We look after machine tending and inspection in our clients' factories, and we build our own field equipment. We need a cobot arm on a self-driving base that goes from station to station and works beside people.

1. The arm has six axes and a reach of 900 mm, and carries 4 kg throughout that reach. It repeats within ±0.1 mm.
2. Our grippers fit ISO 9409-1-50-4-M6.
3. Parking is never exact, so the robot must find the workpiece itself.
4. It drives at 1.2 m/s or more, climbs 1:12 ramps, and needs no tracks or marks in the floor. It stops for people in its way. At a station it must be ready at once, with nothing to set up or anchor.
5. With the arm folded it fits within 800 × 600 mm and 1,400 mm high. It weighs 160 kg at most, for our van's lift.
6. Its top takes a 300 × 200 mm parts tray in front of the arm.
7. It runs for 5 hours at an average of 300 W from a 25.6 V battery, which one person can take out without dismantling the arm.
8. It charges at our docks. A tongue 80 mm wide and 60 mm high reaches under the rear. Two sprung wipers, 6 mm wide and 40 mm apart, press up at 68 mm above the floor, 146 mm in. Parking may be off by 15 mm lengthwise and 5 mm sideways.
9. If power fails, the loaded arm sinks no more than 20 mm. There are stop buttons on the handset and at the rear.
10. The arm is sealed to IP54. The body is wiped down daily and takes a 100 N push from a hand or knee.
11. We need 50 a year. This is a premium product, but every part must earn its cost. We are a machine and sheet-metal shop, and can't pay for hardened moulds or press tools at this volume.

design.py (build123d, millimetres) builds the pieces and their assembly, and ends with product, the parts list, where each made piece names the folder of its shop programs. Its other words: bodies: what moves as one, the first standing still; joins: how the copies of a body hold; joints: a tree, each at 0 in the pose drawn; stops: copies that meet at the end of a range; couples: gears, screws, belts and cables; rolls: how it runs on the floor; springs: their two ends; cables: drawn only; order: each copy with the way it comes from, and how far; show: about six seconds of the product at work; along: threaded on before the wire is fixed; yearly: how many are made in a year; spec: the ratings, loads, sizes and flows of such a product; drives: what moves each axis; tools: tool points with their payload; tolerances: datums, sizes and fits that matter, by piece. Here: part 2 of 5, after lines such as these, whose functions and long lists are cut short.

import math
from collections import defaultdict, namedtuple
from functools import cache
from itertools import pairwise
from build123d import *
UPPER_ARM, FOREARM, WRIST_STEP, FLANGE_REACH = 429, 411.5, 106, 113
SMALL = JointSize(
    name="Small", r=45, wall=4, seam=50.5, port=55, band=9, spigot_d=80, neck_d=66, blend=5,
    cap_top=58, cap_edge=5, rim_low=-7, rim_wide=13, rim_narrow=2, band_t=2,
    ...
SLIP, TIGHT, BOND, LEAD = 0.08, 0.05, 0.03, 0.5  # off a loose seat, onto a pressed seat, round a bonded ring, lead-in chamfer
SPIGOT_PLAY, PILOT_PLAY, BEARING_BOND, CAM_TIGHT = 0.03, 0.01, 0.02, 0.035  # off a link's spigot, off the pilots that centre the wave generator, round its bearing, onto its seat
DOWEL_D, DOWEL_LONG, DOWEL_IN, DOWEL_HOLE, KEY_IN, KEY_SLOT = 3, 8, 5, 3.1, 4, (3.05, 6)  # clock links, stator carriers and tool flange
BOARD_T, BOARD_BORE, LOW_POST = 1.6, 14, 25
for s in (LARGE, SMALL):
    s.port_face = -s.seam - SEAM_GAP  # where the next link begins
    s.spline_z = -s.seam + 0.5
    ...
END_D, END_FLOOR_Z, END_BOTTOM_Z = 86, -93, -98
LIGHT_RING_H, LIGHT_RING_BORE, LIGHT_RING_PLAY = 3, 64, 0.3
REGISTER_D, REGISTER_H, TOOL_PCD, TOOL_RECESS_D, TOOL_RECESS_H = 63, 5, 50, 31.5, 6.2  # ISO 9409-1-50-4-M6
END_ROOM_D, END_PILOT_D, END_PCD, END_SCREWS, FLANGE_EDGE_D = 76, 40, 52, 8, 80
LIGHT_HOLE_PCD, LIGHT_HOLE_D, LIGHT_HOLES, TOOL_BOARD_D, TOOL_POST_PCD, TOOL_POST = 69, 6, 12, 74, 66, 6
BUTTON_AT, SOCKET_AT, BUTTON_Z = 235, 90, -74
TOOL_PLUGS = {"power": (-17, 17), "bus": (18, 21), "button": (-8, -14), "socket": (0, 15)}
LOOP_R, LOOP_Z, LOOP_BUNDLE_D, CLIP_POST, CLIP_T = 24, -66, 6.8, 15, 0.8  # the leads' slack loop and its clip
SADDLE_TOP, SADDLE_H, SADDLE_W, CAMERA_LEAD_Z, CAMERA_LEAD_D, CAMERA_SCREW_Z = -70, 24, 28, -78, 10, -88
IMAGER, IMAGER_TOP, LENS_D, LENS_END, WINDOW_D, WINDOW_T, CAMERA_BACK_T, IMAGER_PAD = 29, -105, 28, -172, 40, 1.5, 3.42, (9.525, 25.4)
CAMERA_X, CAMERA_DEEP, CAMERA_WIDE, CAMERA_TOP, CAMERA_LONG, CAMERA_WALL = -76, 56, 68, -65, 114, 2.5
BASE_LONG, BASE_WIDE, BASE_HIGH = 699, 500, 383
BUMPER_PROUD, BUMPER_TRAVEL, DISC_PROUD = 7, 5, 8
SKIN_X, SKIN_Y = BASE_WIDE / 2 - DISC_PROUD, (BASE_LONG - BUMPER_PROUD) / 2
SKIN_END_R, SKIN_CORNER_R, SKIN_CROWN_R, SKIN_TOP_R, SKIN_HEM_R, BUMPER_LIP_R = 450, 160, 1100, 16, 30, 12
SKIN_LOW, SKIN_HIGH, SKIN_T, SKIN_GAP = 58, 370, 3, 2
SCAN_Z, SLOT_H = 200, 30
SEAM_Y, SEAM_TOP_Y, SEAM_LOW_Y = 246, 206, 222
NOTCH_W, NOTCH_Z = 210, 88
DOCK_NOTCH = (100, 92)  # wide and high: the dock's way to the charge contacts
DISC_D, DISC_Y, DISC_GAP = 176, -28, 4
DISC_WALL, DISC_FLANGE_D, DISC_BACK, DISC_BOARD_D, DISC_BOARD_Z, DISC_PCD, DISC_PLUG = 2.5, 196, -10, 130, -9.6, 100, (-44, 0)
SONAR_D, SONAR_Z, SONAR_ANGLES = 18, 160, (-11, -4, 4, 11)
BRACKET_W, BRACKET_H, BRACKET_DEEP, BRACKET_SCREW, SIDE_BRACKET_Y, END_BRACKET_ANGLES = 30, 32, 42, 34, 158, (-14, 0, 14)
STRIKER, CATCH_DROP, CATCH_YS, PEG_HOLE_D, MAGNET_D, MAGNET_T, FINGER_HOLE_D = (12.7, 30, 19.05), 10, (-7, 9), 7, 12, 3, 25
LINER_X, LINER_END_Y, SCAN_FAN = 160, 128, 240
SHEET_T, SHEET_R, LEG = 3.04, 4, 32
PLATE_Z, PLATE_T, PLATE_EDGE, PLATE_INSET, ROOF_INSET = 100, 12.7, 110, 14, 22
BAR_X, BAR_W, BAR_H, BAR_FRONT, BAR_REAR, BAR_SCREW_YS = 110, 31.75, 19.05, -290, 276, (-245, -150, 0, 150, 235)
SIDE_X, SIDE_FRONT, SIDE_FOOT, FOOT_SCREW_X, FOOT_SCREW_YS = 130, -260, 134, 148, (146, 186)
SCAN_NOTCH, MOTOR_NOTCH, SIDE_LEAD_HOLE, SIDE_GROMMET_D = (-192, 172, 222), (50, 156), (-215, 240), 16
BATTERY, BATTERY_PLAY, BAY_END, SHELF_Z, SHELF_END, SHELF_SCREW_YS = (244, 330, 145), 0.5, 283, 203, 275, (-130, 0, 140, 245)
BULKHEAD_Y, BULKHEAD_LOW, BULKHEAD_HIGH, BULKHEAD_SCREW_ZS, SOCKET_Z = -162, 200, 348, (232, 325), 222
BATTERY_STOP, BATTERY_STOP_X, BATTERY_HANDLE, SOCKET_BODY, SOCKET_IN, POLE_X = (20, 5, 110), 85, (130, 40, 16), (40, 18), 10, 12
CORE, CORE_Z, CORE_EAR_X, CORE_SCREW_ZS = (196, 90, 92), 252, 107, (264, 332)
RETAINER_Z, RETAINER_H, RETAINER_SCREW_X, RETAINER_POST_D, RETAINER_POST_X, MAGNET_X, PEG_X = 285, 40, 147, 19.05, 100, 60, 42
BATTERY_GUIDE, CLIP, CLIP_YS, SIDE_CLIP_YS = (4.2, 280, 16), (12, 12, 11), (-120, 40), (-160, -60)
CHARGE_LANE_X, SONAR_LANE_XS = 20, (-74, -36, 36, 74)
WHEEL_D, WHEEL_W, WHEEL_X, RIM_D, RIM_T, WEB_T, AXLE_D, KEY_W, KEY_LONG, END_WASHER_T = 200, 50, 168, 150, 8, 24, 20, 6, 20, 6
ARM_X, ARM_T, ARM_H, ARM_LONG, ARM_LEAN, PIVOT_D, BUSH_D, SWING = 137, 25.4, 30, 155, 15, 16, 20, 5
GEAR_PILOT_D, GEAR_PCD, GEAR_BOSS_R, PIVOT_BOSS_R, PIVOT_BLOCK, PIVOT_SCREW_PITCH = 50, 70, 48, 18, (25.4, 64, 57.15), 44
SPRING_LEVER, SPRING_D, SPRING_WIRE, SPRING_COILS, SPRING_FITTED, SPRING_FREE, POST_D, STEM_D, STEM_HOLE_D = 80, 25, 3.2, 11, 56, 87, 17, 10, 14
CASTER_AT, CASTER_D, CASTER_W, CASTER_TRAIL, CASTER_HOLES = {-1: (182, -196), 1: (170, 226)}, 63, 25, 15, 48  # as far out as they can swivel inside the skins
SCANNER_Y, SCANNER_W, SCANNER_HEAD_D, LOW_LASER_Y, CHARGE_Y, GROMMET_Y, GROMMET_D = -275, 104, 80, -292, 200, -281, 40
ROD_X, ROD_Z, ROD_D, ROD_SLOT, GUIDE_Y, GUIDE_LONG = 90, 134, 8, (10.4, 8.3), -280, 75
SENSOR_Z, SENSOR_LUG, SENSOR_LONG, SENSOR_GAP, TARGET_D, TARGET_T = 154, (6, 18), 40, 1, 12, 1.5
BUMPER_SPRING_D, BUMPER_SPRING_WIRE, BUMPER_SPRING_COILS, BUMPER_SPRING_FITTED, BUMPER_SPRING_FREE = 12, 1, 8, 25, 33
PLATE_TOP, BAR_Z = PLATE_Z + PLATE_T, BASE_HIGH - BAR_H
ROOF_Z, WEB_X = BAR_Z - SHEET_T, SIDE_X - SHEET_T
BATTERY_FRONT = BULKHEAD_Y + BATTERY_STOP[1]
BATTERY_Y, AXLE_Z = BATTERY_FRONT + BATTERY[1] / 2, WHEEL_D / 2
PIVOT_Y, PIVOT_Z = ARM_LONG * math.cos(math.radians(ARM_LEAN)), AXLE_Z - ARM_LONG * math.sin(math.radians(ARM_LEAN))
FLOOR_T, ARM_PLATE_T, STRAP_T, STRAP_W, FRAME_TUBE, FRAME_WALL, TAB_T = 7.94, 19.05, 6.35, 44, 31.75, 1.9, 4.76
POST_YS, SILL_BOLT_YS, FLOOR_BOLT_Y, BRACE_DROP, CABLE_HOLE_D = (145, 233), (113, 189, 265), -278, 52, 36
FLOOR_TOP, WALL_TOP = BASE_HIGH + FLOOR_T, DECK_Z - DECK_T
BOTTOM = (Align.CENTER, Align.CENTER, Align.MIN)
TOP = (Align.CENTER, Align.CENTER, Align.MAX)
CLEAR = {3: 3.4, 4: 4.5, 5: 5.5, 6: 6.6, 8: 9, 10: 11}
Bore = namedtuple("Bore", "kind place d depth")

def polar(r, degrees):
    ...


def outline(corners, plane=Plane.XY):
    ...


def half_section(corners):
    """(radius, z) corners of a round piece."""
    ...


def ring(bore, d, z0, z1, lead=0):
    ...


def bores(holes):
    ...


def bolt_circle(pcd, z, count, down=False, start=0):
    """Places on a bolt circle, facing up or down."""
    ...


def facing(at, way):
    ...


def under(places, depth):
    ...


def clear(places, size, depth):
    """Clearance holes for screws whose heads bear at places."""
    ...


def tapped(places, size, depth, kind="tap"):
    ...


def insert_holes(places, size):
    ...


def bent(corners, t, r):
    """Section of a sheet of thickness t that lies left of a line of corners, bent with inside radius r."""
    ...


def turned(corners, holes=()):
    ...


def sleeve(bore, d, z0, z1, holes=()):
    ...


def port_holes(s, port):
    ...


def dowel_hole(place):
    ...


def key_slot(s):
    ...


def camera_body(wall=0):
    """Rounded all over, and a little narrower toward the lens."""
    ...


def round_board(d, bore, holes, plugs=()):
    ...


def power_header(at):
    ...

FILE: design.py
def make_spacer(length, stud):
    """Hexagon spacer M3, male and female."""
    with BuildPart() as spacer:
        with BuildSketch():
            RegularPolygon(2.5, 6, major_radius=False)
        extrude(amount=length)
        Cylinder(1.5, stud, align=TOP)
        with Locations((0, 0, length)):
            Hole(1.5, min(length - 1, 8))
    return spacer.part


# ================================================================ arm: end module and camera, in the frame of the sixth joint
END_SOCKET = Pos(0, 0, SMALL.port_face)
FLANGE_TOP = END_BOTTOM_Z - LIGHT_RING_H
CAMERA_BACK_X = CAMERA_X + CAMERA_DEEP / 2
CAMERA_SPLIT_X = CAMERA_BACK_X - CAMERA_BACK_T
LENS_X = CAMERA_SPLIT_X - IMAGER_PAD[0] - IMAGER / 2
END_SCREW_PLACES = bolt_circle(END_PCD, END_FLOOR_Z, END_SCREWS, start=180 / END_SCREWS)
LIGHT_PLACES = bolt_circle(LIGHT_HOLE_PCD, END_BOTTOM_Z, LIGHT_HOLES, True, 180 / LIGHT_HOLES)
TOOL_POSTS, FLANGE_DOWEL = bolt_circle(TOOL_POST_PCD, END_FLOOR_Z, 3), Pos(END_PCD / 2, 0, END_BOTTOM_Z)
BUTTON, TOOL_SOCKET = (Rot(0, 0, a) * Pos(END_D / 2, 0, BUTTON_Z) * Rot(0, 90, 0) for a in (BUTTON_AT, SOCKET_AT))
CAMERA_SCREWS = [facing((CAMERA_SPLIT_X, y, CAMERA_SCREW_Z), (-1, 0, 0)) for y in (-7, 7)]
CAMERA_LEAD = facing((CAMERA_SPLIT_X, 0, CAMERA_LEAD_Z), (-1, 0, 0))
COVER_SCREWS = [facing((CAMERA_BACK_X, y, -140), (1, 0, 0)) for y in (-21, 21)]
IMAGER_SCREWS = [facing((CAMERA_BACK_X, 0, IMAGER_TOP - IMAGER / 2 + z), (1, 0, 0)) for z in (-10, 10)]


def end_body_section():
    s, under_band = SMALL, SMALL.port_face - SMALL.band
    return half_section([
        (END_PILOT_D / 2, END_BOTTOM_Z, LEAD), (END_D / 2, END_BOTTOM_Z, LEAD), (END_D / 2, under_band - 1), (s.seat_r, under_band), (s.seat_r, s.port_face),
        (s.spigot_d / 2, s.port_face, LEAD), (s.spigot_d / 2, under_band), (END_ROOM_D / 2, under_band), (END_ROOM_D / 2, END_FLOOR_Z), (END_PILOT_D / 2, END_FLOOR_Z)])


def end_body_holes():
    floor, wall, outside = END_FLOOR_Z - END_BOTTOM_Z, (END_D - END_ROOM_D) / 2, -END_D / 2 - CAMERA_SPLIT_X
    from_below = lambda places: [p * Pos(0, 0, -floor) * Rot(180, 0, 0) for p in places]
    return (port_holes(SMALL, END_SOCKET) + clear(from_below(END_SCREW_PLACES), 4, floor) + tapped(from_below(TOOL_POSTS), 3, floor + 0.5)
            + [Bore("drill", p, LIGHT_HOLE_D, floor) for p in LIGHT_PLACES] + [Bore("drill", FLANGE_DOWEL * Rot(180, 0, 0), DOWEL_HOLE, floor)]
            + tapped([BUTTON], 12, wall + 1, "fine") + tapped([TOOL_SOCKET], 8, wall + 1, "fine")
            + tapped(under(CAMERA_SCREWS, outside), 4, wall + 1.5) + [Bore("drill", *under([CAMERA_LEAD], outside), CAMERA_LEAD_D, wall + 1)])


def make_end_body():
    with BuildPart() as body:
        revolve(end_body_section().rotate(Axis.Z, 180), Axis.Z)
        add(END_SOCKET * key_slot(SMALL), mode=Mode.SUBTRACT)
        add(bores(end_body_holes()), mode=Mode.SUBTRACT)
    return body.part


def tool_flange_section():
    """ISO 9409-1-50-4-M6: register 63 h8, recess 31.5 H7."""
    face, pilot, step = -FLANGE_REACH, (END_PILOT_D - SPIGOT_PLAY) / 2, LIGHT_RING_BORE / 2 - 0.2
    return half_section([
        (0, face + TOOL_RECESS_H), (TOOL_RECESS_D / 2, face + TOOL_RECESS_H), (TOOL_RECESS_D / 2, face, LEAD), (REGISTER_D / 2, face, LEAD),
        (REGISTER_D / 2, face + REGISTER_H), (FLANGE_EDGE_D / 2, face + REGISTER_H), (END_D / 2, face + REGISTER_H + 3), (END_D / 2, FLANGE_TOP, 0.3), (step, FLANGE_TOP),
        (step, END_BOTTOM_Z, 0.3), (pilot, END_BOTTOM_Z), (pilot, END_BOTTOM_Z + 3, LEAD), (0, END_BOTTOM_Z + 3)])


def tool_flange_holes():
    return (tapped(bolt_circle(TOOL_PCD, -FLANGE_REACH, 4, True, 45), 6, 8, "blind") + [Bore("ream", *bolt_circle(TOOL_PCD, -FLANGE_REACH, 1, True, 180), 6, TOOL_RECESS_H + 0.8)]
            + tapped(under(END_SCREW_PLACES, END_FLOOR_Z - END_BOTTOM_Z), 4, 8.2, "blind") + [dowel_hole(FLANGE_DOWEL)])


def make_tool_flange():
    with BuildPart() as flange:
        revolve(tool_flange_section(), Axis.Z)
        add(bores(tool_flange_holes()), mode=Mode.SUBTRACT)
    return flange.part


def make_light_ring():
    """Bonded over the lamps' holes, which it seals."""
    with BuildPart() as light:
        revolve(ring(LIGHT_RING_BORE, END_D, FLANGE_TOP + LIGHT_RING_PLAY, END_BOTTOM_Z, 0.3), Axis.Z)
    return light.part


def make_tool_board():
    return round_board(TOOL_BOARD_D, 0, bolt_circle(TOOL_POST_PCD, 0, 3), [power_header(TOOL_PLUGS["power"])])


LOOP_CLIP = Pos(TOOL_POST_PCD / 2, 0, END_FLOOR_Z + TOOL_POST + BOARD_T + CLIP_POST)


def make_loop_clip():
    """A P-clip on one of the tool board's posts: it takes the twist of the sixth joint before the plugs do."""
    eye = (LOOP_R - TOOL_POST_PCD / 2, LOOP_Z - LOOP_CLIP.position.Z)
    with BuildPart() as clip:
        with BuildSketch(Plane.XZ):
            with Locations((eye[0], 0)):
                Rectangle(3.2 - eye[0], CLIP_T, align=(Align.MIN, Align.MIN))
            with Locations(eye):
                Circle(LOOP_BUNDLE_D / 2 + CLIP_T)
                Circle(LOOP_BUNDLE_D / 2, mode=Mode.SUBTRACT)
        extrude(amount=3, both=True)
        Hole(CLEAR[3] / 2)
    return clip.part


def saddle_sketch():
    with BuildSketch() as saddle:
        with Locations((CAMERA_BACK_X, 0)):
            Rectangle(20, SADDLE_W, align=(Align.MIN, Align.CENTER))
        Circle(END_D / 2, mode=Mode.SUBTRACT)
    return saddle.sketch


SADDLE_HOLES = clear(under(CAMERA_SCREWS, CAMERA_BACK_T), 4, 7) + [Bore("drill", *under([CAMERA_LEAD], CAMERA_BACK_T), CAMERA_LEAD_D, 7)]


def make_camera_saddle():
    with BuildPart() as saddle:
        extrude(Pos(0, 0, SADDLE_TOP) * saddle_sketch(), SADDLE_H, dir=(0, 0, -1))
        add(bores(SADDLE_HOLES), mode=Mode.SUBTRACT)
    return saddle.part


CAMERA_BACK_HOLES = (clear(CAMERA_SCREWS, 4, CAMERA_BACK_T) + [Bore("sunk", p, 3, CAMERA_BACK_T) for p in IMAGER_SCREWS + COVER_SCREWS]
                     + [Bore("drill", CAMERA_LEAD, CAMERA_LEAD_D, CAMERA_BACK_T)])
PAD_HOLES = clear(under(IMAGER_SCREWS, CAMERA_BACK_T), 3, IMAGER_PAD[0])


def make_camera_back():
    """Saddle, back and pad hold the camera to the end body, metal on metal."""
    with BuildPart() as back:
        extrude(section(camera_body(), Plane.YZ.offset(CAMERA_SPLIT_X), mode=Mode.PRIVATE), CAMERA_BACK_T, dir=(1, 0, 0))
        add(bores(CAMERA_BACK_HOLES), mode=Mode.SUBTRACT)
    return back.part


def make_camera_pad():
    with BuildPart() as pad:
        with Locations((CAMERA_SPLIT_X - IMAGER_PAD[0] / 2, 0, IMAGER_TOP)):
            Box(*IMAGER_PAD, IMAGER, align=TOP)
        add(bores(PAD_HOLES), mode=Mode.SUBTRACT)
    return pad.part


def make_camera_cover():
    low = CAMERA_TOP - CAMERA_LONG
    with BuildPart() as room:
        add(camera_body(CAMERA_WALL))
        with Locations(*[(CAMERA_SPLIT_X, p.position.Y * 1.3, p.position.Z) for p in COVER_SCREWS]):
            Box(26, 23, 9, mode=Mode.SUBTRACT)  # bosses
    with BuildPart() as cover:
        add(camera_body())
        add(room.part, mode=Mode.SUBTRACT)
        split(bisect_by=Plane.YZ.offset(CAMERA_SPLIT_X), keep=Keep.BOTTOM)
        with Locations(Pos(LENS_X, 0, low) * Rot(180, 0, 0)):
            CounterBoreHole(WINDOW_D / 2 - 2, WINDOW_D / 2 + 0.1, WINDOW_T, 4)
        add(bores(insert_holes(under(COVER_SCREWS, CAMERA_BACK_T), 3)), mode=Mode.SUBTRACT)
    return cover.part


IMAGER_HOLES = tapped(under(IMAGER_SCREWS, CAMERA_BACK_T + IMAGER_PAD[0]), 3, 4.5)


def make_imager():
    """Camera module with its lens."""
    with BuildPart() as imager:
        with Locations((LENS_X, 0, IMAGER_TOP)):
            Box(IMAGER, IMAGER, IMAGER, align=TOP)
            Cylinder(LENS_D / 2, IMAGER_TOP - LENS_END, align=TOP)
        add(bores(IMAGER_HOLES), mode=Mode.SUBTRACT)
    return imager.part


def make_cable_bush(bore, hole, long, flange):
    """Lines a lead's hole; tight in the first 4 mm."""
    r, loose, tight = bore / 2, hole / 2 - 0.05, hole / 2 + 0.02
    return turned([(r, -long), (loose, -long, 0.3), (loose, -4.5), (tight, -4), (tight, 0.2), (flange / 2, 0.2), (flange / 2, 1), (r, 1)])


def make_panel_fitting(thread, long, head_d, head_h):
    """A button or socket on a threaded barrel."""
    return turned([(0, -long), (thread / 2, -long), (thread / 2, 0), (head_d / 2, 0), (head_d / 2, head_h, LEAD), (head_d / 2 - 2, head_h), (head_d / 2 - 2, head_h - 0.6),
                   (0, head_h - 0.6)])


# ================================================================ base: skins, cut from one body
def skin_plan(inset=0):
    with BuildSketch() as plan:
        Rectangle(2 * (SKIN_X - inset), BASE_LONG)
        for way in (1, -1):
            with Locations((0, way * (SKIN_END_R - SKIN_Y))):
                Circle(SKIN_END_R - inset, mode=Mode.INTERSECT)
        fillet(plan.vertices().filter_by(lambda v: abs(v.X) > SKIN_X - inset - 0.01), SKIN_CORNER_R - inset)
    return plan.sketch


def skin_x(z, wall=0):
    """Half the width of the crowned side at that height."""
    return SKIN_X - SKIN_CROWN_R + math.sqrt((SKIN_CROWN_R - wall) ** 2 - (z - SCAN_Z) ** 2)


@cache
def skin_body(wall=0, high=SKIN_HIGH, top_r=SKIN_TOP_R):
    """Widest at the scan plane, rolled in at top and hem. It runs on past both, where the skins are trimmed."""
    crown, ends = (SKIN_X - SKIN_CROWN_R, SCAN_Z), []
    for way, r, z in ((1, top_r, high), (-1, SKIN_HEM_R, SKIN_LOW)):
        lean = math.degrees(math.asin((z - way * 0.7 * r - SCAN_Z) / (SKIN_CROWN_R - r)))
        centre = Vector(crown) + polar(SKIN_CROWN_R - r, lean)
        ends.append([centre + polar(r - wall, a) for a in (lean, way * 40, way * 75)])
    (top, hem), core, waist = ends, 130, (SKIN_LOW + high) / 2
    with BuildPart() as body:
        with BuildSketch(Plane.XZ):
            with BuildLine():
                ThreePointArc(hem[0], (skin_x(waist, wall), waist), top[0])
                ThreePointArc(*top)
                ThreePointArc(*hem)
                Polyline(top[2], (core, top[2].Y), (core, hem[2].Y), hem[2])
            make_face()
        sweep(path=skin_plan().wire())
        extrude(Pos(0, 0, hem[2].Y) * skin_plan(SKIN_X - core - 10), top[2].Y - hem[2].Y, dir=(0, 0, 1))
    return body.part


@cache
def skin_shell(*top):
    with BuildPart() as shell:
        add(skin_body(0, *top))
        add(skin_body(SKIN_T, *top), mode=Mode.SUBTRACT)
    return shell.part


SLOT_TOP, SLOT_LOW = SCAN_Z + SLOT_H / 2, SCAN_Z - SLOT_H / 2
BUMPER_TOP, SLOT_FLOOR_Z = (SLOT_LOW, BUMPER_LIP_R), SLOT_LOW - 0.7 * BUMPER_LIP_R - SKIN_T


def end_skin_corners(way, low, high):
    """(y, z) corners of a front (-1) or rear (1) skin, seen from the side."""
    seam = [(SEAM_Y, low), (SEAM_TOP_Y, high)] if high > SLOT_TOP else [(SEAM_LOW_Y, low), (SEAM_Y, high)]
    return [(way * (y + SKIN_GAP), z) for y, z in seam] + [(way * BASE_LONG, high), (way * BASE_LONG, low)]


def end_skin(way, low, high, top=()):
    with BuildPart() as skin:
        add(skin_shell(*top))
        extrude(outline(end_skin_corners(way, low, high), Plane.YZ), BASE_WIDE, both=True, mode=Mode.INTERSECT)
    return skin.part


def make_front_skin():
    return end_skin(-1, SLOT_TOP, SKIN_HIGH)


def notch_sketch(wide=NOTCH_W, high=NOTCH_Z):
    """A notch in an end skin's hem: the low laser's window, or the dock's way in."""
    half = wide / 2
    with BuildSketch() as notch:
        Polygon((-half - 14, SKIN_LOW - 10), (half + 14, SKIN_LOW - 10), (half, high), (-half, high), align=None)
        fillet(notch.vertices().group_by(Axis.Y)[-1], 10)
    return notch.sketch


def make_bumper():
    """Its top rolls in to a lip under the scan slot."""
    with BuildPart() as bumper:
        add(end_skin(-1, SKIN_LOW, SLOT_LOW, BUMPER_TOP))
        extrude(Plane.XZ * notch_sketch(), BASE_LONG, mode=Mode.SUBTRACT)
    return bumper.part


def on_end(way, angle, z=0):
    """A place on the front (-1) or rear (1) arc of the plan, x pointing out."""
    return Pos(0, way * (SKIN_Y - SKIN_END_R), z) * Rot(0, 0, 90 * way + angle) * Pos(SKIN_END_R, 0, 0)


def on_side(side, y, z=0):
    return Pos(side * SKIN_X, y, z) * Rot(0, 0, 90 - 90 * side)


SONARS = [on_end(1, a, SONAR_Z) * Pos(skin_x(SONAR_Z) - SKIN_X, 0, 0) * Rot(0, 90 + math.degrees(math.asin((SCAN_Z - SONAR_Z) / SKIN_CROWN_R)), 0) for a in SONAR_ANGLES]
SONAR_HOLES = [Bore("drill", p, SONAR_D + 0.5, SKIN_T + 1) for p in SONARS]
SONAR_BED = 0.25  # of glue, under a sonar's rim


def make_rear_skin():
    with BuildPart() as skin:
        add(end_skin(1, SKIN_LOW, SCAN_Z - SKIN_GAP / 2))
        extrude(Plane.XZ * notch_sketch(*DOCK_NOTCH), -BASE_LONG, mode=Mode.SUBTRACT)
        add(bores(SONAR_HOLES), mode=Mode.SUBTRACT)
    return skin.part


FINGER_HOLES = [Bore("drill", facing((0, skin_x(RETAINER_Z) - SKIN_X + SKIN_Y + 1.5, RETAINER_Z), (0, 1, 0)), FINGER_HOLE_D, SKIN_T + 10)]  # between the magnets


def make_battery_door():
    with BuildPart() as door:
        add(end_skin(1, SCAN_Z + SKIN_GAP / 2, SKIN_HIGH))
        add(bores(FINGER_HOLES), mode=Mode.SUBTRACT)
    return door.part


def side_skin_sketch():
    """The side skin in (y, z): the scan slot runs on into it, up to the light disc."""
    with BuildSketch() as side:
        Polygon((-SEAM_LOW_Y, SKIN_LOW), (SEAM_LOW_Y, SKIN_LOW), (SEAM_Y, SCAN_Z), (SEAM_TOP_Y, SKIN_HIGH), (-SEAM_TOP_Y, SKIN_HIGH),
                (-SEAM_Y, SLOT_TOP), (-SEAM_Y, SLOT_LOW), align=None)
        with Locations((DISC_Y, SCAN_Z)):
            Rectangle(SEAM_Y, SLOT_H, align=(Align.MAX, Align.CENTER), mode=Mode.SUBTRACT)
            Circle(DISC_D / 2 + DISC_GAP, mode=Mode.SUBTRACT)
    return side.sketch


def make_side_skin(side):
    with BuildPart() as skin:
        add(skin_shell())
        extrude(Plane.YZ * side_skin_sketch(), BASE_WIDE, dir=(1, 0, 0), mode=Mode.INTERSECT)
        if side < 0:
            mirror(about=Plane.YZ, mode=Mode.REPLACE)
    return skin.part


# ---------------------------------------------------------------- what is glued behind the skins
def inner_face(low, high, deep):
    """(x, z) section that lies against the inside of a skin, with x = 0 on the plan's outline."""
    arc = [(skin_x(z, SKIN_T) - SKIN_X, z) for z in (low, (low + high) / 2, high)]
    with BuildSketch(Plane.XZ) as section:
        with BuildLine():
            ThreePointArc(*arc)
            Polyline(arc[2], *[(-d, z) for d, z in deep], arc[0])
        make_face()
    return section.sketch


ROOF_SCREW, PLATE_SCREW = Pos(-BRACKET_SCREW, 0, BAR_Z), Pos(-BRACKET_SCREW, 0, PLATE_Z) * Rot(180, 0, 0)
PLATE_INSERT, STRIKER_FACE = PLATE_SCREW * Pos(0, 0, -PLATE_T), BRACKET_SCREW - STRIKER[0] / 2
CATCH_MAGNET, CATCH_PEG = (facing((-STRIKER_FACE, y, ROOF_Z - CATCH_DROP), (-1, 0, 0)) for y in CATCH_YS)
BRACKET_SAG = (BRACKET_W / 2) ** 2 / (2 * (SKIN_END_R - 20))  # on the end arcs a bracket touches with its edges
SIDE_BRACKETS = {side: [on_side(side, y) for y in (-SIDE_BRACKET_Y, SIDE_BRACKET_Y)] for side in (1, -1)}
END_BRACKETS = {way: [on_end(way, a) * Pos(-BRACKET_SAG, 0, 0) for a in END_BRACKET_ANGLES] for way in (1, -1)}
CATCHES = SIDE_BRACKETS[1] + SIDE_BRACKETS[-1] + END_BRACKETS[-1]


def make_upper_bracket():
    """A peg and a magnet hold a skin's top, so that it pulls off with the cabinet in place."""
    low = ROOF_Z - BRACKET_H
    with BuildPart() as bracket:
        extrude(inner_face(low, ROOF_Z, [(STRIKER_FACE, ROOF_Z), (STRIKER_FACE, ROOF_Z - STRIKER[2]), (16, low)]), BRACKET_W / 2, both=True)
        with Locations(CATCH_PEG):
            Cone(3.2, 2, 4, align=BOTTOM)
        with Locations(CATCH_MAGNET):
            Hole(MAGNET_D / 2 + 0.1, MAGNET_T)
    return bracket.part


STRIKER_HOLES = tapped(under([ROOF_SCREW], SHEET_T), 4, 9, "blind") + [Bore("drill", CATCH_PEG * Rot(180, 0, 0), PEG_HOLE_D, STRIKER[0])]


def make_skin_striker():
    with BuildPart() as striker:
        with Locations((-BRACKET_SCREW, 0, ROOF_Z)):
            Box(*STRIKER, align=TOP)
        add(bores(STRIKER_HOLES), mode=Mode.SUBTRACT)
    return striker.part


def make_lower_bracket():
    high = PLATE_TOP + BRACKET_H
    with BuildPart() as bracket:
        extrude(inner_face(PLATE_TOP, high, [(9, high), (24, PLATE_TOP + 13), (BRACKET_DEEP, PLATE_TOP + 13), (BRACKET_DEEP, PLATE_TOP)]), BRACKET_W / 2, both=True)
        add(bores(insert_holes([PLATE_INSERT], 4)), mode=Mode.SUBTRACT)
    return bracket.part


def end_band(way, half, low, high, thick):
    """A strip that follows the inside of a front or rear skin."""
    deep = SKIN_X - skin_x((low + high) / 2, SKIN_T) + thick
    with BuildPart() as band:
        revolve(on_end(way, -25) * inner_face(low, high, [(deep, high), (deep, low)]), Axis((0, way * (SKIN_Y - SKIN_END_R), 0), (0, 0, 1)), 50)
        Box(2 * half, 2 * BASE_LONG, 2 * BASE_HIGH, mode=Mode.INTERSECT)
    return band.part


def band_y(x, z):
    """Where the middle of an end band lies."""
    return SKIN_Y - SKIN_END_R + math.sqrt((SKIN_END_R - SKIN_X + skin_x(z, SKIN_T) - 3) ** 2 - x ** 2)


RETAINER_FACE = BAY_END + SHEET_T
MAGNETS = [facing((x, RETAINER_FACE, RETAINER_Z), (0, -1, 0)) for x in (-MAGNET_X, MAGNET_X)]
PEGS = [facing((x, RETAINER_FACE, RETAINER_Z), (0, -1, 0)) for x in (-PEG_X, PEG_X)]


def make_door_carrier():
    with BuildPart() as carrier:
        add(end_band(1, MAGNET_X + 16, RETAINER_Z - 24, RETAINER_Z + 24, 6))
        with BuildSketch(Plane.XY.offset(RETAINER_Z)):
            for side in (1, -1):
                edges = (side * (PEG_X - 7), side * (MAGNET_X + 10))
                add(outline([(x, RETAINER_FACE) for x in edges] + [(x, band_y(x, RETAINER_Z)) for x in edges[::-1]]))
        extrude(amount=9, both=True)
        with Locations(*PEGS):
            Cone(3.3, 2.9, SHEET_T - 0.3, align=BOTTOM)
        with Locations(*MAGNETS):
            Hole(MAGNET_D / 2 + 0.1, MAGNET_T)
        add(bores(FINGER_HOLES), mode=Mode.SUBTRACT)
    return carrier.part


ROD_SEAT_Y = GUIDE_Y - BUMPER_SPRING_FITTED
RODS = [facing((x, ROD_SEAT_Y, ROD_Z), (0, 1, 0)) for x in (-ROD_X, ROD_X)]
TARGETS = [facing((x, GUIDE_Y - BUMPER_TRAVEL, SENSOR_Z), (0, 1, 0)) for x in (-ROD_X, ROD_X)]


def make_bumper_carrier():
    """Takes the guide rods and springs; its noses are the stops, and carry the sensors' targets."""
    with BuildPart() as carrier:
        add(Pos(0, -BUMPER_PROUD, 0) * end_band(-1, ROD_X + 22, ROD_Z - 14, SENSOR_Z + 14, 6))
        for z, face in ((ROD_Z, ROD_SEAT_Y), (SENSOR_Z, GUIDE_Y - BUMPER_TRAVEL)):
            with BuildSketch(Plane.XY.offset(z)):
                for side in (1, -1):
                    edges = (side * (ROD_X - 10), side * (ROD_X + 10))
                    add(outline([(x, face) for x in edges] + [(x, -BUMPER_PROUD - band_y(x, z)) for x in edges[::-1]]))
            extrude(amount=8, both=True)
        with Locations(*TARGETS):
            Hole(TARGET_D / 2 + 0.15, TARGET_T)
        add(bores(insert_holes(RODS, 6)), mode=Mode.SUBTRACT)
    return carrier.part


def make_slot_floor():
    """The black floor of the scan slot, glued under the bumper's lip."""
    inset = SKIN_X - skin_x(SLOT_FLOOR_Z, SKIN_T)
    with BuildPart() as floor:
        with BuildSketch():
            add(skin_plan(inset))
            rim = [(BASE_WIDE, -BASE_LONG), (BASE_WIDE, -SEAM_Y - SKIN_GAP), (LINER_X - 4, -SEAM_Y - SKIN_GAP), (LINER_X - 4, SCAN_NOTCH[0] - 6)]
            add(outline(rim + [(-x, y) for x, y in rim[::-1]]), mode=Mode.INTERSECT)
            with Locations((0, SCANNER_Y + 60)):
                SlotCenterToCenter(120, SCANNER_HEAD_D + 6, rotation=90, mode=Mode.SUBTRACT)
        extrude(amount=SKIN_T)
    return floor.part


def make_slot_liner():
    """Floor, roof and back of the slot in a side skin; its back follows the edge of the scanner's fan."""
    back = lambda x: -LINER_END_Y - (SKIN_X - x) * math.tan(math.radians(SCAN_FAN / 2 - 90))
    plan = [(LINER_X, 1 - SEAM_Y), (SKIN_X, 1 - SEAM_Y), (SKIN_X, back(SKIN_X)), (LINER_X, back(LINER_X))]
    with BuildPart() as liner:
        with BuildSketch():
            add(skin_plan(SKIN_X - skin_x(SLOT_TOP + SKIN_T, SKIN_T)))
            add(outline(plan), mode=Mode.INTERSECT)
        extrude(amount=SLOT_H / 2 + SKIN_T, both=True)
        extrude(Pos(0, -SKIN_T, 0) * outline([(x, -BASE_LONG) for x in (0, BASE_WIDE)] + [(x, back(x)) for x in (BASE_WIDE, 0)]), SLOT_H / 2, both=True, mode=Mode.SUBTRACT)
    return liner.part


DISC_SCREWS = bolt_circle(DISC_PCD, DISC_BOARD_Z, 3, True)


def make_light_disc():
    """z points out of the side skin, from its widest line; y runs along the base."""
    with BuildPart() as disc:
        with Locations((0, 0, DISC_BACK)):
            Cylinder(DISC_FLANGE_D / 2, -DISC_BACK, align=BOTTOM)
        with Locations((0, 0, -SKIN_CROWN_R)):
            Cylinder(SKIN_CROWN_R - SKIN_T, 2 * DISC_D, rotation=(90, 0, 0), mode=Mode.INTERSECT)
        with Locations((0, 0, DISC_BACK)):
            Cylinder(DISC_D / 2, DISC_PROUD - DISC_BACK, align=BOTTOM)
        fillet(disc.faces().sort_by(Axis.Z)[-1].edges(), 4)
        with Locations((0, 0, DISC_PROUD - DISC_WALL)):
            Cylinder(DISC_D / 2 - DISC_WALL, DISC_PROUD - DISC_BACK, align=TOP, mode=Mode.SUBTRACT)
        with Locations(*under(DISC_SCREWS, BOARD_T)):
            Cylinder(3.5, DISC_PROUD - DISC_BOARD_Z - BOARD_T - 1, align=TOP)
            Hole(1.25, 10)
    return disc.part


def make_disc_board():
    return round_board(DISC_BOARD_D, 0, DISC_SCREWS)


SIDES = (1, -1)  # the robot's left is +x
UP, DOWN = Rot(0, 0, 0), Rot(180, 0, 0)
CLINCH_HOLE = 6.4  # M5

def across(side, x, y, z):
    """A place that faces the robot's left (1) or right (-1)."""
    return facing((side * x, y, z), (side, 0, 0))


def behind(places, depth):
    """The far face of a sheet, seen from there."""
    return [p * Pos(0, 0, -depth) * DOWN for p in places]


def clinched(places):
    return [Bore("drill", p, CLINCH_HOLE, SHEET_T) for p in places]


def flange(start, end, out, leg=LEG):
    """A square flange on the edge from start to end of a web's inner face; out leads off the web."""
    along = Vector(end) - Vector(start)
    section = bent([(-1, -SHEET_T), (SHEET_R + SHEET_T, -SHEET_T), (SHEET_R + SHEET_T, leg - SHEET_T)], SHEET_T, SHEET_R)
    with BuildPart() as fold:
        extrude(Plane(origin=start, x_dir=out, z_dir=along) * section, along.length, dir=along)
    return fold.part


def caster_place(side, way):
    return Pos(side * CASTER_AT[way][0], CASTER_AT[way][1], 0)


def caster_screws(side, way):
    return [caster_place(side, way) * Pos(u * CASTER_HOLES / 2, v * CASTER_HOLES / 2, PLATE_Z - 3) * DOWN for u in SIDES for v in SIDES]


def side_foot_screws(side, ways=SIDES):
    return [Pos(side * FOOT_SCREW_X, way * y, PLATE_TOP + SHEET_T) for way in ways for y in FOOT_SCREW_YS]


def bar_screws(side):
    return [Pos(side * BAR_X, y, ROOF_Z - SHEET_T) * DOWN for y in BAR_SCREW_YS]


def shelf_screws(side):
    return [across(side, SIDE_X, y, SHELF_Z - LEG + 11) for y in SHELF_SCREW_YS]


def bulkhead_screws(side):
    return [across(side, SIDE_X, BULKHEAD_Y - LEG + 11, z) for z in BULKHEAD_SCREW_ZS]


SPRING_X, BLOCK, BLOCK_OUT = ARM_X + ARM_T / 2, (44.45, 19.05), 33


def spring_top(side):
    """The spring stands square on the swing arm."""
    return Pos(side * SPRING_X, 0, AXLE_Z) * Rot(-ARM_LEAN, 0, 0) * Pos(0, ARM_LONG - SPRING_LEVER, ARM_H / 2 + SPRING_FITTED)


def block_screws(side):
    return [spring_top(side) * Pos(side * (WEB_X - SPRING_X), y, BLOCK[1] / 2) * Rot(0, -90 * side, 0) for y in (-14, 14)]


def pivot_block(side):
    return Pos(side * SIDE_X, PIVOT_Y, PLATE_Z) * Rot(0, 0, 90 - 90 * side)


PIVOT_SCREWS = [Pos(-PIVOT_BLOCK[0] / 2, v * PIVOT_SCREW_PITCH / 2, PLATE_T) for v in SIDES]
RETAINER_POST_SCREWS = [facing((side * RETAINER_POST_X, RETAINER_FACE, RETAINER_Z), (0, 1, 0)) for side in SIDES]
RETAINER_SCREWS = [facing((side * RETAINER_SCREW_X, RETAINER_FACE, RETAINER_Z), (0, 1, 0)) for side in SIDES]
SCANNER_SCREWS = [Pos(x, SCANNER_Y + y, PLATE_Z) * DOWN for x in (-44, 44) for y in (-30, 40)]
LOW_LASER_SCREWS = [Pos(x, LOW_LASER_Y, PLATE_Z - 3) * DOWN for x in (-30, 30)]
GUIDE_FOOT_T = 9
GUIDE_SCREWS = [Pos(x, GUIDE_LONG / 2, GUIDE_FOOT_T) for x in (-17, 17)]
GUIDES = [Pos(x, GUIDE_Y, PLATE_TOP) for x in (-ROD_X, ROD_X)]
CHARGE_BLOCK, CONTACT_X, CONTACT_W, CONTACT_T, CONTACT_R = (96, 150, 12), CHARGE_LANE_X, 20, 1.9, 2
CONTACT_FACE, CONTACT_DROP, CONTACT_RAMP, CONTACT_TAB = 50, 18, 30, 16  # the ramps rise at so many degrees
CONTACT_ROOT = CONTACT_FACE / 2 + CONTACT_DROP / math.tan(math.radians(CONTACT_RAMP))
CHARGE_SCREWS = [Pos(x, CHARGE_Y, PLATE_Z - 9) * DOWN for x in (-41, 41)]
CONTACT_SCREWS = [Pos(0, way * (CONTACT_ROOT + 9), -CONTACT_T) * DOWN for way in (-1, 1)]  # the first takes the lead's lug
CONTACTS = [Pos(side * CONTACT_X, CHARGE_Y, PLATE_Z - CHARGE_BLOCK[2]) for side in SIDES]
CONTACT_INSERTS = [at * p for at in CONTACTS for p in under(CONTACT_SCREWS, CONTACT_T)]
CHARGE_LUGS = [at * CONTACT_SCREWS[0] * Rot(0, 0, 90) for at in CONTACTS]
CORE_FACE = BULKHEAD_Y - SHEET_T
CORE_SCREWS = [facing((side * CORE_EAR_X, CORE_FACE - 2, z), (0, -1, 0)) for side in SIDES for z in CORE_SCREW_ZS]
SOCKET_SCREWS = [facing((side * 30, CORE_FACE - 2, SOCKET_Z), (0, -1, 0)) for side in SIDES]
SPEAKERS = [Pos(side * 172, -90, ROOF_Z) * DOWN for side in SIDES]
SPEAKER_SCREWS = [Pos(0, y, 2) for y in (-33, 33)]
ANTENNAS = [Pos(side * 165, -215, ROOF_Z) * DOWN for side in SIDES]
SILL_BOLTS = [Pos(side * BAR_X, y, FLOOR_TOP + STRAP_T) for side in SIDES for y in SILL_BOLT_YS]
FLOOR_BOLTS = [Pos(side * BAR_X, FLOOR_BOLT_Y, FLOOR_TOP) for side in SIDES]


def plate_holes(way):
    brackets = [SIDE_BRACKETS[side][way > 0] for side in SIDES] + END_BRACKETS[1] * (way > 0)
    holes = clear([p * PLATE_SCREW for p in brackets], 4, PLATE_T)
    for side in SIDES:
        holes += tapped(under(caster_screws(side, way), 3) + under(side_foot_screws(side, [way]), SHEET_T), 6, PLATE_T)
    if way > 0:
        return holes + tapped(under(CHARGE_SCREWS, 9), 5, PLATE_T) + [Bore("sunk", pivot_block(side) * p, 8, PLATE_T) for side in SIDES for p in PIVOT_SCREWS]
    return holes + clear(SCANNER_SCREWS, 6, PLATE_T) + tapped(under(LOW_LASER_SCREWS, 3) + [g * p for g in GUIDES for p in under(GUIDE_SCREWS, GUIDE_FOOT_T)], 5, PLATE_T)


def make_caster_plate(way):
    with BuildPart() as plate:
        with BuildSketch(Plane.XY.offset(PLATE_Z)) as blank:
            add(skin_plan(PLATE_INSET))
            with Locations((0, way * (PLATE_EDGE + BASE_LONG / 2))):
                Rectangle(BASE_WIDE, BASE_LONG, mode=Mode.INTERSECT)
            fillet(blank.vertices().filter_by(lambda v: abs(abs(v.Y) - PLATE_EDGE) < 0.01), 8)
        extrude(amount=PLATE_T)
        add(bores(plate_holes(way)), mode=Mode.SUBTRACT)
    return plate.part


def chassis_side_holes():
    return (clear(side_foot_screws(1) + bar_screws(1) + block_screws(1), 6, SHEET_T) + clear(shelf_screws(1) + bulkhead_screws(1), 5, SHEET_T)
            + [Bore("drill", across(1, SIDE_X, *SIDE_LEAD_HOLE), SIDE_GROMMET_D, SHEET_T)] + clinched(under(RETAINER_SCREWS[:1], SHEET_T)))


def make_chassis_side(side):
    """A web with its top flange turned in, and its feet and rear tab turned out; notched for the gearmotor and the scanner's fan."""
    fold = SHEET_R + SHEET_T
    low, high, rear = PLATE_TOP + fold, ROOF_Z - fold, BAY_END - fold
    (scan_y, scan_low, scan_high), (motor_y, motor_z) = SCAN_NOTCH, MOTOR_NOTCH
    with BuildPart() as web:
        extrude(outline([(SIDE_FRONT, low), (-motor_y, low), (-motor_y, motor_z, 12), (motor_y, motor_z, 12), (motor_y, low), (rear, low), (rear, high), (SIDE_FRONT, high),
                         (SIDE_FRONT, scan_high, 6), (scan_y, scan_high, 6), (scan_y, scan_low, 6), (SIDE_FRONT, scan_low, 6)], Plane.YZ.offset(WEB_X)), SHEET_T, dir=(1, 0, 0))
        add(flange((WEB_X, -SIDE_FRONT, high), (WEB_X, SIDE_FRONT, high), (0, 0, 1)))
        for start, end in ((-SIDE_FOOT, SIDE_FRONT + 20), (-SIDE_FRONT - 20, SIDE_FOOT)):
            add(flange((SIDE_X, start, low), (SIDE_X, end, low), (0, 0, -1)))
        add(flange((SIDE_X, rear, RETAINER_Z + RETAINER_H / 2), (SIDE_X, rear, RETAINER_Z - RETAINER_H / 2), (0, 1, 0)))
        add(bores(chassis_side_holes()), mode=Mode.SUBTRACT)
        if side < 0:
            mirror(about=Plane.YZ, mode=Mode.REPLACE)
    return web.part


def make_battery_shelf():
    section = bent([(WEB_X, SHELF_Z - LEG), (WEB_X, SHELF_Z), (-WEB_X, SHELF_Z), (-WEB_X, SHELF_Z - LEG)], SHEET_T, SHEET_R)
    with BuildPart() as shelf:
        extrude(Plane.XZ.offset(-BATTERY_FRONT) * section, SHELF_END - BATTERY_FRONT, dir=(0, 1, 0))
        add(bores(clinched(under(shelf_screws(1) + shelf_screws(-1), SHEET_T))), mode=Mode.SUBTRACT)
    return shelf.part


HOLD_DOWN_T = ROOF_Z - SHELF_Z - BATTERY[2] - BATTERY_PLAY


def make_battery_guide(thick):
    """Bonded to a chassis side, it leads the battery onto its socket; a thicker one under the top plate holds the battery down."""
    _, long, high = BATTERY_GUIDE
    with BuildPart() as guide:
        extrude(outline([(0, -long / 2), (0, long / 2), (3 - thick, long / 2), (-thick, long / 2 - 20), (-thick, 20 - long / 2), (3 - thick, -long / 2)]), high / 2, both=True)
    return guide.part


def make_battery_stop():
    """Bonded to the bulkhead, it stops the battery before its socket does."""
    with BuildPart() as stop:
        with BuildSketch(Plane.XZ):
            RectangleRounded(BATTERY_STOP[0], BATTERY_STOP[2], 4)
        extrude(amount=-BATTERY_STOP[1])
    return stop.part


def make_bulkhead():
    section = bent([(WEB_X, BULKHEAD_Y - LEG), (WEB_X, BULKHEAD_Y), (-WEB_X, BULKHEAD_Y), (-WEB_X, BULKHEAD_Y - LEG)], SHEET_T, SHEET_R)
    with BuildPart() as bulkhead:
        extrude(Pos(0, 0, BULKHEAD_LOW) * section, BULKHEAD_HIGH - BULKHEAD_LOW, dir=(0, 0, 1))
        with BuildSketch(Plane.XZ.offset(-BULKHEAD_Y)):
            with Locations((0, SOCKET_Z)):
                RectangleRounded(SOCKET_BODY[0] + 2, SOCKET_BODY[1] + 2, 2)
        extrude(amount=SHEET_T, mode=Mode.SUBTRACT)
        add(bores(clinched(under(bulkhead_screws(1) + bulkhead_screws(-1), SHEET_T) + under(CORE_SCREWS + SOCKET_SCREWS, 2))), mode=Mode.SUBTRACT)
    return bulkhead.part


ROOF_HOLES = (clear(under(bar_screws(1) + bar_screws(-1), SHEET_T), 6, SHEET_T) + clear([p * ROOF_SCREW for p in CATCHES], 4, SHEET_T)
              + tapped([at * p for at in SPEAKERS for p in under(SPEAKER_SCREWS, 2)], 3, SHEET_T) + clear(ANTENNAS, 6, SHEET_T))


def make_top_plate():
    with BuildPart() as plate:
        with BuildSketch(Plane.XY.offset(ROOF_Z)):
            add(skin_plan(ROOF_INSET))
            with Locations((0, GROMMET_Y)):
                Circle(GROMMET_D / 2, mode=Mode.SUBTRACT)
        extrude(amount=SHEET_T)
        add(bores(ROOF_HOLES), mode=Mode.SUBTRACT)
    return plate.part


BAR_HOLES = (tapped([Pos(0, y, 0) * DOWN for y in BAR_SCREW_YS], 6, BAR_H) + tapped([Pos(0, y, BAR_H) for y in (FLOOR_BOLT_Y, *SILL_BOLT_YS)], 8, BAR_H))


def make_load_bar():
    with BuildPart() as bar:
        with Locations((0, BAR_FRONT, 0)):
            Box(BAR_W, BAR_REAR - BAR_FRONT, BAR_H, align=(Align.CENTER, Align.MIN, Align.MIN))
        add(bores(BAR_HOLES), mode=Mode.SUBTRACT)
    return bar.part


def make_battery_retainer():
    """Its two posts hold the battery in its bay; the door's magnets cling to it."""
    with BuildPart() as bar:
        with BuildSketch(Plane.XZ.offset(-RETAINER_FACE)):
            with Locations((0, RETAINER_Z)):
                RectangleRounded(2 * RETAINER_SCREW_X + 20, RETAINER_H, 5)
        extrude(amount=SHEET_T)
        add(bores(clear(RETAINER_SCREWS, 5, SHEET_T) + clear(RETAINER_POST_SCREWS, 6, SHEET_T) + [Bore("drill", p * DOWN, PEG_HOLE_D, SHEET_T) for p in PEGS]), mode=Mode.SUBTRACT)
    return bar.part


RETAINER_POST_LONG, RETAINER_POST_HOLES = BAY_END - BATTERY_FRONT - BATTERY[1] - BATTERY_PLAY, tapped([UP], 6, 15, "blind")


def make_retainer_post():
    with BuildPart() as post:
        Cylinder(RETAINER_POST_D / 2, RETAINER_POST_LONG, align=TOP)
        add(bores(RETAINER_POST_HOLES), mode=Mode.SUBTRACT)
    return post.part


# ---------------------------------------------------------------- a drive unit, about its wheel's axis z; the pivot lies toward +x, and y is up
# The arm leads from a low pivot behind the wheel. The spring (9.1 N/mm x 31) and the unit's weight press the tyre down with 205 N; braking adds 0.4 of its
# force to that, and driving takes as much off. At a friction of 0.6 the tyres brake with 325 N and pull with 200; a ramp of 1:12 asks for 120 of that.
# The core stops the 146 kg at 1.5 m/s2, which needs a friction of 0.44: in 0.9 s and 0.61 m from 1.35 m/s. It takes ramps at 0.6 m/s, and stops there in 0.13 m;
# sills of 5 mm it takes with its momentum, at 0.3 m/s. The wheel drops 13 mm, and the foot of such a ramp asks for 9.
PIVOT = (ARM_LONG, 0)
GEAR_SCREWS, ARM_SCREWS = (bolt_circle(GEAR_PCD, ARM_T / 2, 4, start=45 + lean) for lean in (0, ARM_LEAN))
SWING_ARM_HOLES = clear(ARM_SCREWS, 5, ARM_T) + [Bore("ream", Pos(*PIVOT, ARM_T / 2), BUSH_D, ARM_T)]
STEM_HOLE = Bore("drill", Pos(ARM_LONG - SPRING_LEVER, ARM_H / 2, 0) * Rot(-90, 0, 0), STEM_HOLE_D, ARM_H)
BUSH_FLANGE_D, BUSH_FLANGE_T, BUSH_LONG, END_PLAY, STOP_WASHER_D = 28, 1.5, 10, 0.4, 18


def swing_arm_outline():
    """A bar from the gear's boss to the pivot's."""
    with BuildSketch() as arm:
        Circle(GEAR_BOSS_R)
        Rectangle(ARM_LONG, ARM_H, align=(Align.MIN, Align.CENTER))
        with Locations(PIVOT):
            Circle(PIVOT_BOSS_R)
        fillet(arm.vertices().filter_by(lambda v: abs(abs(v.Y) - ARM_H / 2) < 0.01), 12)
    return arm.sketch


def make_swing_arm():
    with BuildPart() as arm:
        extrude(swing_arm_outline(), ARM_T / 2, both=True)
        Hole(GEAR_PILOT_D / 2)
        add(bores(SWING_ARM_HOLES + [STEM_HOLE]), mode=Mode.SUBTRACT)
    return arm.part


PIN_FLANGE_T = ARM_X - BUSH_FLANGE_T - END_PLAY / 2 - SIDE_X
PIN_LONG = PIN_FLANGE_T + ARM_T + 2 * BUSH_FLANGE_T + END_PLAY


def pivot_pin_section():
    bore, journal = 10.5 / 2, (PIVOT_D - 0.05) / 2
    return half_section([(bore, 0), (17, 0, LEAD), (17, PIN_FLANGE_T, LEAD), (journal, PIN_FLANGE_T), (journal, PIN_LONG, LEAD), (bore, PIN_LONG)])


def make_pivot_pin():
    with BuildPart() as pin:
        revolve(pivot_pin_section(), Axis.Z)
    return pin.part


PIVOT_BLOCK_HOLES = tapped([across(1, 0, 0, PIVOT_Z - PLATE_Z)], 10, PIVOT_BLOCK[0]) + tapped(under(PIVOT_SCREWS, PLATE_T), 8, 15, "blind")


def make_pivot_block():
    """Hangs under the rear plate, where two countersunk screws set it square."""
    with BuildPart() as block:
        Box(*PIVOT_BLOCK, align=(Align.MAX, Align.CENTER, Align.MAX))
        add(bores(PIVOT_BLOCK_HOLES), mode=Mode.SUBTRACT)
    return block.part


def swung(lever, high):
    """How far a point of the arm, so far ahead of and above its pivot, moves over the swing."""
    a = math.radians(SWING)
    return lever * math.tan(a) + high * (1 / math.cos(a) - 1)


POST_BODY = SPRING_FITTED - swung(SPRING_LEVER + POST_D / 2, ARM_H / 2)
POST_LONG = SPRING_FITTED + ARM_H + swung(SPRING_LEVER + STOP_WASHER_D / 2, ARM_H / 2)
POST_HOLES = tapped([UP], 8, 14, "blind") + tapped([Pos(0, 0, -POST_LONG) * DOWN], 6, 12, "blind")


def spring_post_section():
    """Guides the spring; its shoulder stops the arm going up, and a washer on its stem going down."""
    return half_section([(0, -POST_LONG), (STEM_D / 2, -POST_LONG, 0.3), (STEM_D / 2, -POST_BODY), (POST_D / 2, -POST_BODY), (POST_D / 2, 0, LEAD), (0, 0)])


def make_spring_post():
    with BuildPart() as post:
        revolve(spring_post_section(), Axis.Z)
        add(bores(POST_HOLES), mode=Mode.SUBTRACT)
    return post.part


BLOCK_HOLES = (clear([Pos(SPRING_X - SIDE_X, 0, BLOCK[1])], 8, BLOCK[1]) + tapped([facing((0, y, BLOCK[1] / 2), (-1, 0, 0)) for y in (-14, 14)], 6, 15, "blind"))


def make_spring_block():
    with BuildPart() as block:
        Box(BLOCK_OUT, *BLOCK, align=(Align.MIN, Align.CENTER, Align.MIN))
        add(bores(BLOCK_HOLES), mode=Mode.SUBTRACT)
    return block.part


KEYWAY_TO = AXLE_D / 2 + 2.8  # DIN 6885, 6 x 6
HUB_HOLES = [Bore("drill", p, 25, WEB_T) for p in bolt_circle(88, WEB_T / 2, 6, start=30)]


def hub_section():
    rim, inside, half, bore = (RIM_D - SLIP) / 2, RIM_D / 2 - RIM_T, WHEEL_W / 2, AXLE_D / 2
    return half_section([(bore, -WEB_T / 2, LEAD), (inside, -WEB_T / 2), (inside, -half), (rim, -half, 1), (rim, half, 1), (inside, half), (inside, WEB_T / 2), (bore, WEB_T / 2, LEAD)])


def make_wheel_hub():
    with BuildPart() as hub:
        revolve(hub_section(), Axis.Z)
        Box(KEYWAY_TO, KEY_W, WHEEL_W, align=(Align.MIN, Align.CENTER, Align.CENTER), mode=Mode.SUBTRACT)
        add(bores(HUB_HOLES), mode=Mode.SUBTRACT)
    return hub.part


def make_tyre(d, width, bore):
    with BuildPart() as tyre:
        revolve(ring(bore, d, -width / 2, width / 2), Axis.Z)
        fillet(tyre.edges().filter_by(GeomType.CIRCLE).filter_by(lambda e: e.radius > d / 2 - 1), width / 5)
    return tyre.part


GEARMOTOR_HOLES = tapped(under(GEAR_SCREWS, ARM_T), 5, 12)
HUB_Z = WHEEL_X + WHEEL_W / 2 - SPRING_X
AXLE_END = HUB_Z + WEB_T / 2 - 1
AXLE_HOLES = tapped([Pos(0, 0, AXLE_END)], 8, 16)


def make_gearmotor():
    face = -ARM_T / 2
    with BuildPart() as motor:
        with BuildSketch(Plane.XY.offset(face)):
            RectangleRounded(70, 70, 10)
        extrude(amount=-15)
        with Locations((0, 0, face + 3)):
            Cylinder((GEAR_PILOT_D - SLIP) / 2, 3, align=TOP)
        with Locations((0, 0, face - 15)):
            Cylinder(33, 35, align=TOP)
        with BuildSketch(Plane.XY.offset(face - 50)):
            RectangleRounded(60, 60, 6)
        extrude(amount=-80)
        with Locations((0, 0, face + 3)):
            Hole(12.55, 20)
        add(bores(GEARMOTOR_HOLES), mode=Mode.SUBTRACT)
    return motor.part


def make_key():
    with BuildPart() as key:
        with BuildSketch(Plane.YZ.offset(AXLE_D / 2 - 3.5)):
            with Locations((0, HUB_Z - 0.5)):
                SlotOverall(KEY_LONG, KEY_W, rotation=90)
        extrude(amount=KEY_W)
    return key.part


def make_axle():
    with BuildPart() as axle:
        add(turned([(0, -ARM_T / 2 - 16.9), (12.5, -ARM_T / 2 - 16.9), (12.5, HUB_Z - WEB_T / 2), (AXLE_D / 2 - 0.01, HUB_Z - WEB_T / 2), (AXLE_D / 2 - 0.01, AXLE_END, LEAD), (0, AXLE_END)], AXLE_HOLES))
        add(make_key(), mode=Mode.SUBTRACT)
    return axle.part


def make_flanged_bush():
    return turned([(PIVOT_D / 2, -BUSH_LONG), ((BUSH_D + TIGHT) / 2, -BUSH_LONG, 0.3), ((BUSH_D + TIGHT) / 2, 0), (BUSH_FLANGE_D / 2, 0), (BUSH_FLANGE_D / 2, BUSH_FLANGE_T), (PIVOT_D / 2, BUSH_FLANGE_T)])


def make_spring(d, wire, fitted):
    return sleeve(d - 2 * wire, d, 0, fitted)


# ---------------------------------------------------------------- casters, about their swivel axis, on the floor
def make_caster_top():
    with BuildPart() as top:
        with BuildSketch(Plane.XY.offset(PLATE_Z)):
            RectangleRounded(CASTER_HOLES + 16, CASTER_HOLES + 16, 8)
            with GridLocations(CASTER_HOLES, CASTER_HOLES, 2, 2):
                Circle(CLEAR[6] / 2, mode=Mode.SUBTRACT)
        extrude(amount=-3)
        with Locations((0, 0, PLATE_Z - 3)):
            Cylinder(15, 8, align=TOP)
    return top.part


def make_caster_fork():
    crown, gap, axle = PLATE_Z - 15, CASTER_W / 2 + 0.1, (CASTER_TRAIL, CASTER_D / 2)
    with BuildPart() as fork:
        add(turned([(0, crown - 4), (25, crown - 4), (25, PLATE_Z - 3.1, 2), (15.05, PLATE_Z - 3.1), (15.05, PLATE_Z - 11.1), (0, PLATE_Z - 11.1)]))
        for side in SIDES:
            extrude(outline([(-18, crown), (axle[0] - 11, axle[1] - 10, 5), (axle[0] + 11, axle[1] - 10, 5), (axle[0] + 11, axle[1] + 20), (18, crown)], Plane.YZ.offset(side * gap)), 3, dir=(side, 0, 0))
        with Locations((0, *axle)):
            Cylinder(4, CASTER_W + 10, rotation=(0, 90, 0))
    return fork.part


# ---------------------------------------------------------------- bumper guides and charging contacts
GUIDE_SENSOR = facing((0, SENSOR_LUG[1], SENSOR_Z - PLATE_TOP), (0, 1, 0))
SENSOR_TIP = SENSOR_GAP - SENSOR_LUG[1]


def make_bumper_guide():
    """The greased rod runs in a level slot, so that a knock on one corner swings the bumper and can't jam it; a push on the top rim, 51 above it,
    would need a friction of 0.7 to lock it. Two cheeks hold the sensor's front nut, and stop the bumper."""
    lug_z = SENSOR_Z - PLATE_TOP - 9
    with BuildPart() as guide:
        half = [(24, 0), (24, GUIDE_FOOT_T), (10, GUIDE_FOOT_T), (10, lug_z + 19, 1)]
        extrude(outline(half + [(-x, *rest) for x, *rest in half[::-1]], Plane.XZ), GUIDE_LONG, dir=(0, 1, 0))
        for wide, y0, y1 in ((13.6, 0, SENSOR_LUG[0]), (30, SENSOR_LUG[1], GUIDE_LONG)):
            with Locations((0, (y0 + y1) / 2, lug_z)):
                Box(wide, y1 - y0, 30, align=BOTTOM, mode=Mode.SUBTRACT)
        with BuildSketch(Plane.XZ):
            with Locations((0, ROD_Z - PLATE_TOP)):
                SlotOverall(*ROD_SLOT)
        extrude(amount=-GUIDE_LONG, mode=Mode.SUBTRACT)
        add(bores([Bore("drill", GUIDE_SENSOR, 8.5, SENSOR_LUG[1])] + clear(GUIDE_SCREWS, 5, GUIDE_FOOT_T)), mode=Mode.SUBTRACT)
    return guide.part


def make_guide_rod():
    """ISO 7379 shoulder screw; its shoulder stands on z = 0."""
    long = BUMPER_SPRING_FITTED + GUIDE_LONG
    return turned([(0, -11), (3, -11, LEAD), (3, 0), (ROD_D / 2, 0), (ROD_D / 2, long), (6.5, long), (6.5, long + 5.5, LEAD), (0, long + 5.5)])


def contact_line():
    """(y, z) corners of a contact's upper side: tab, ramp and face."""
    half = [(CONTACT_ROOT + CONTACT_TAB, 0), (CONTACT_ROOT, 0), (CONTACT_FACE / 2, -CONTACT_DROP)]
    return half + [(-y, z) for y, z in half[::-1]]


def make_contact_block():
    """A rib backs each contact."""
    with BuildSketch() as rib:
        add(outline(contact_line()[1:-1]))
        fillet(rib.vertices().group_by(Axis.Y)[0], CONTACT_R)
    with BuildPart() as block:
        with BuildSketch(Plane.XY.offset(PLATE_Z)):
            with Locations((0, CHARGE_Y)):
                RectangleRounded(*CHARGE_BLOCK[:2], 6)
        extrude(amount=-CHARGE_BLOCK[2])
        for at in CONTACTS:
            extrude(at * (Plane.YZ * rib.sketch), CONTACT_W / 2 + 2, both=True)
        with Locations(*under(CHARGE_SCREWS, 9 - CHARGE_BLOCK[2])):
            CounterBoreHole(CLEAR[5] / 2, 5, CHARGE_BLOCK[2] - 9, CHARGE_BLOCK[2])
        add(bores(insert_holes(CONTACT_INSERTS, 4)), mode=Mode.SUBTRACT)
    return block.part


def make_charge_contact():
    """The dock's wiper rides down a ramp onto its face; the screws sit on the tabs, above its way."""
    with BuildPart() as contact:
        extrude(Plane.YZ * bent(contact_line(), CONTACT_T, CONTACT_R), CONTACT_W / 2, both=True)
        add(bores(clear(CONTACT_SCREWS, 4, CONTACT_T)), mode=Mode.SUBTRACT)
    return contact.part


# ---------------------------------------------------------------- bought units of the base
def make_case(size, ears=None, holes=()):
    """A unit's case, standing on z = 0, on a mounting plate (long, wide, thick)."""
    with BuildPart() as case:
        Box(*size, align=BOTTOM)
        fillet(case.edges().filter_by(Axis.Z), min(size) / 12)
        if ears:
            Box(*ears, align=BOTTOM)
        add(bores(holes), mode=Mode.SUBTRACT)
    return case.part


def seen_from(place, screws):
    return [place.inverse() * p for p in screws]


CORE_PLACE = Pos(0, CORE_FACE, CORE_Z + CORE[2] / 2) * Rot(90, 0, 0)
SOCKET_PLACE = Pos(0, CORE_FACE, SOCKET_Z) * Rot(90, 0, 0)
SCANNER_PLACE, LOW_LASER_PLACE = Pos(0, SCANNER_Y, PLATE_TOP), Pos(0, LOW_LASER_Y, PLATE_Z) * DOWN
SCANNER_HOLES = tapped(seen_from(SCANNER_PLACE, under(SCANNER_SCREWS, PLATE_T)), 6, 10)


def make_core():
    return make_case((CORE[0], CORE[2], CORE[1]), (2 * CORE_EAR_X + 16, CORE[2], 2), clear(seen_from(CORE_PLACE, CORE_SCREWS), 5, 2))
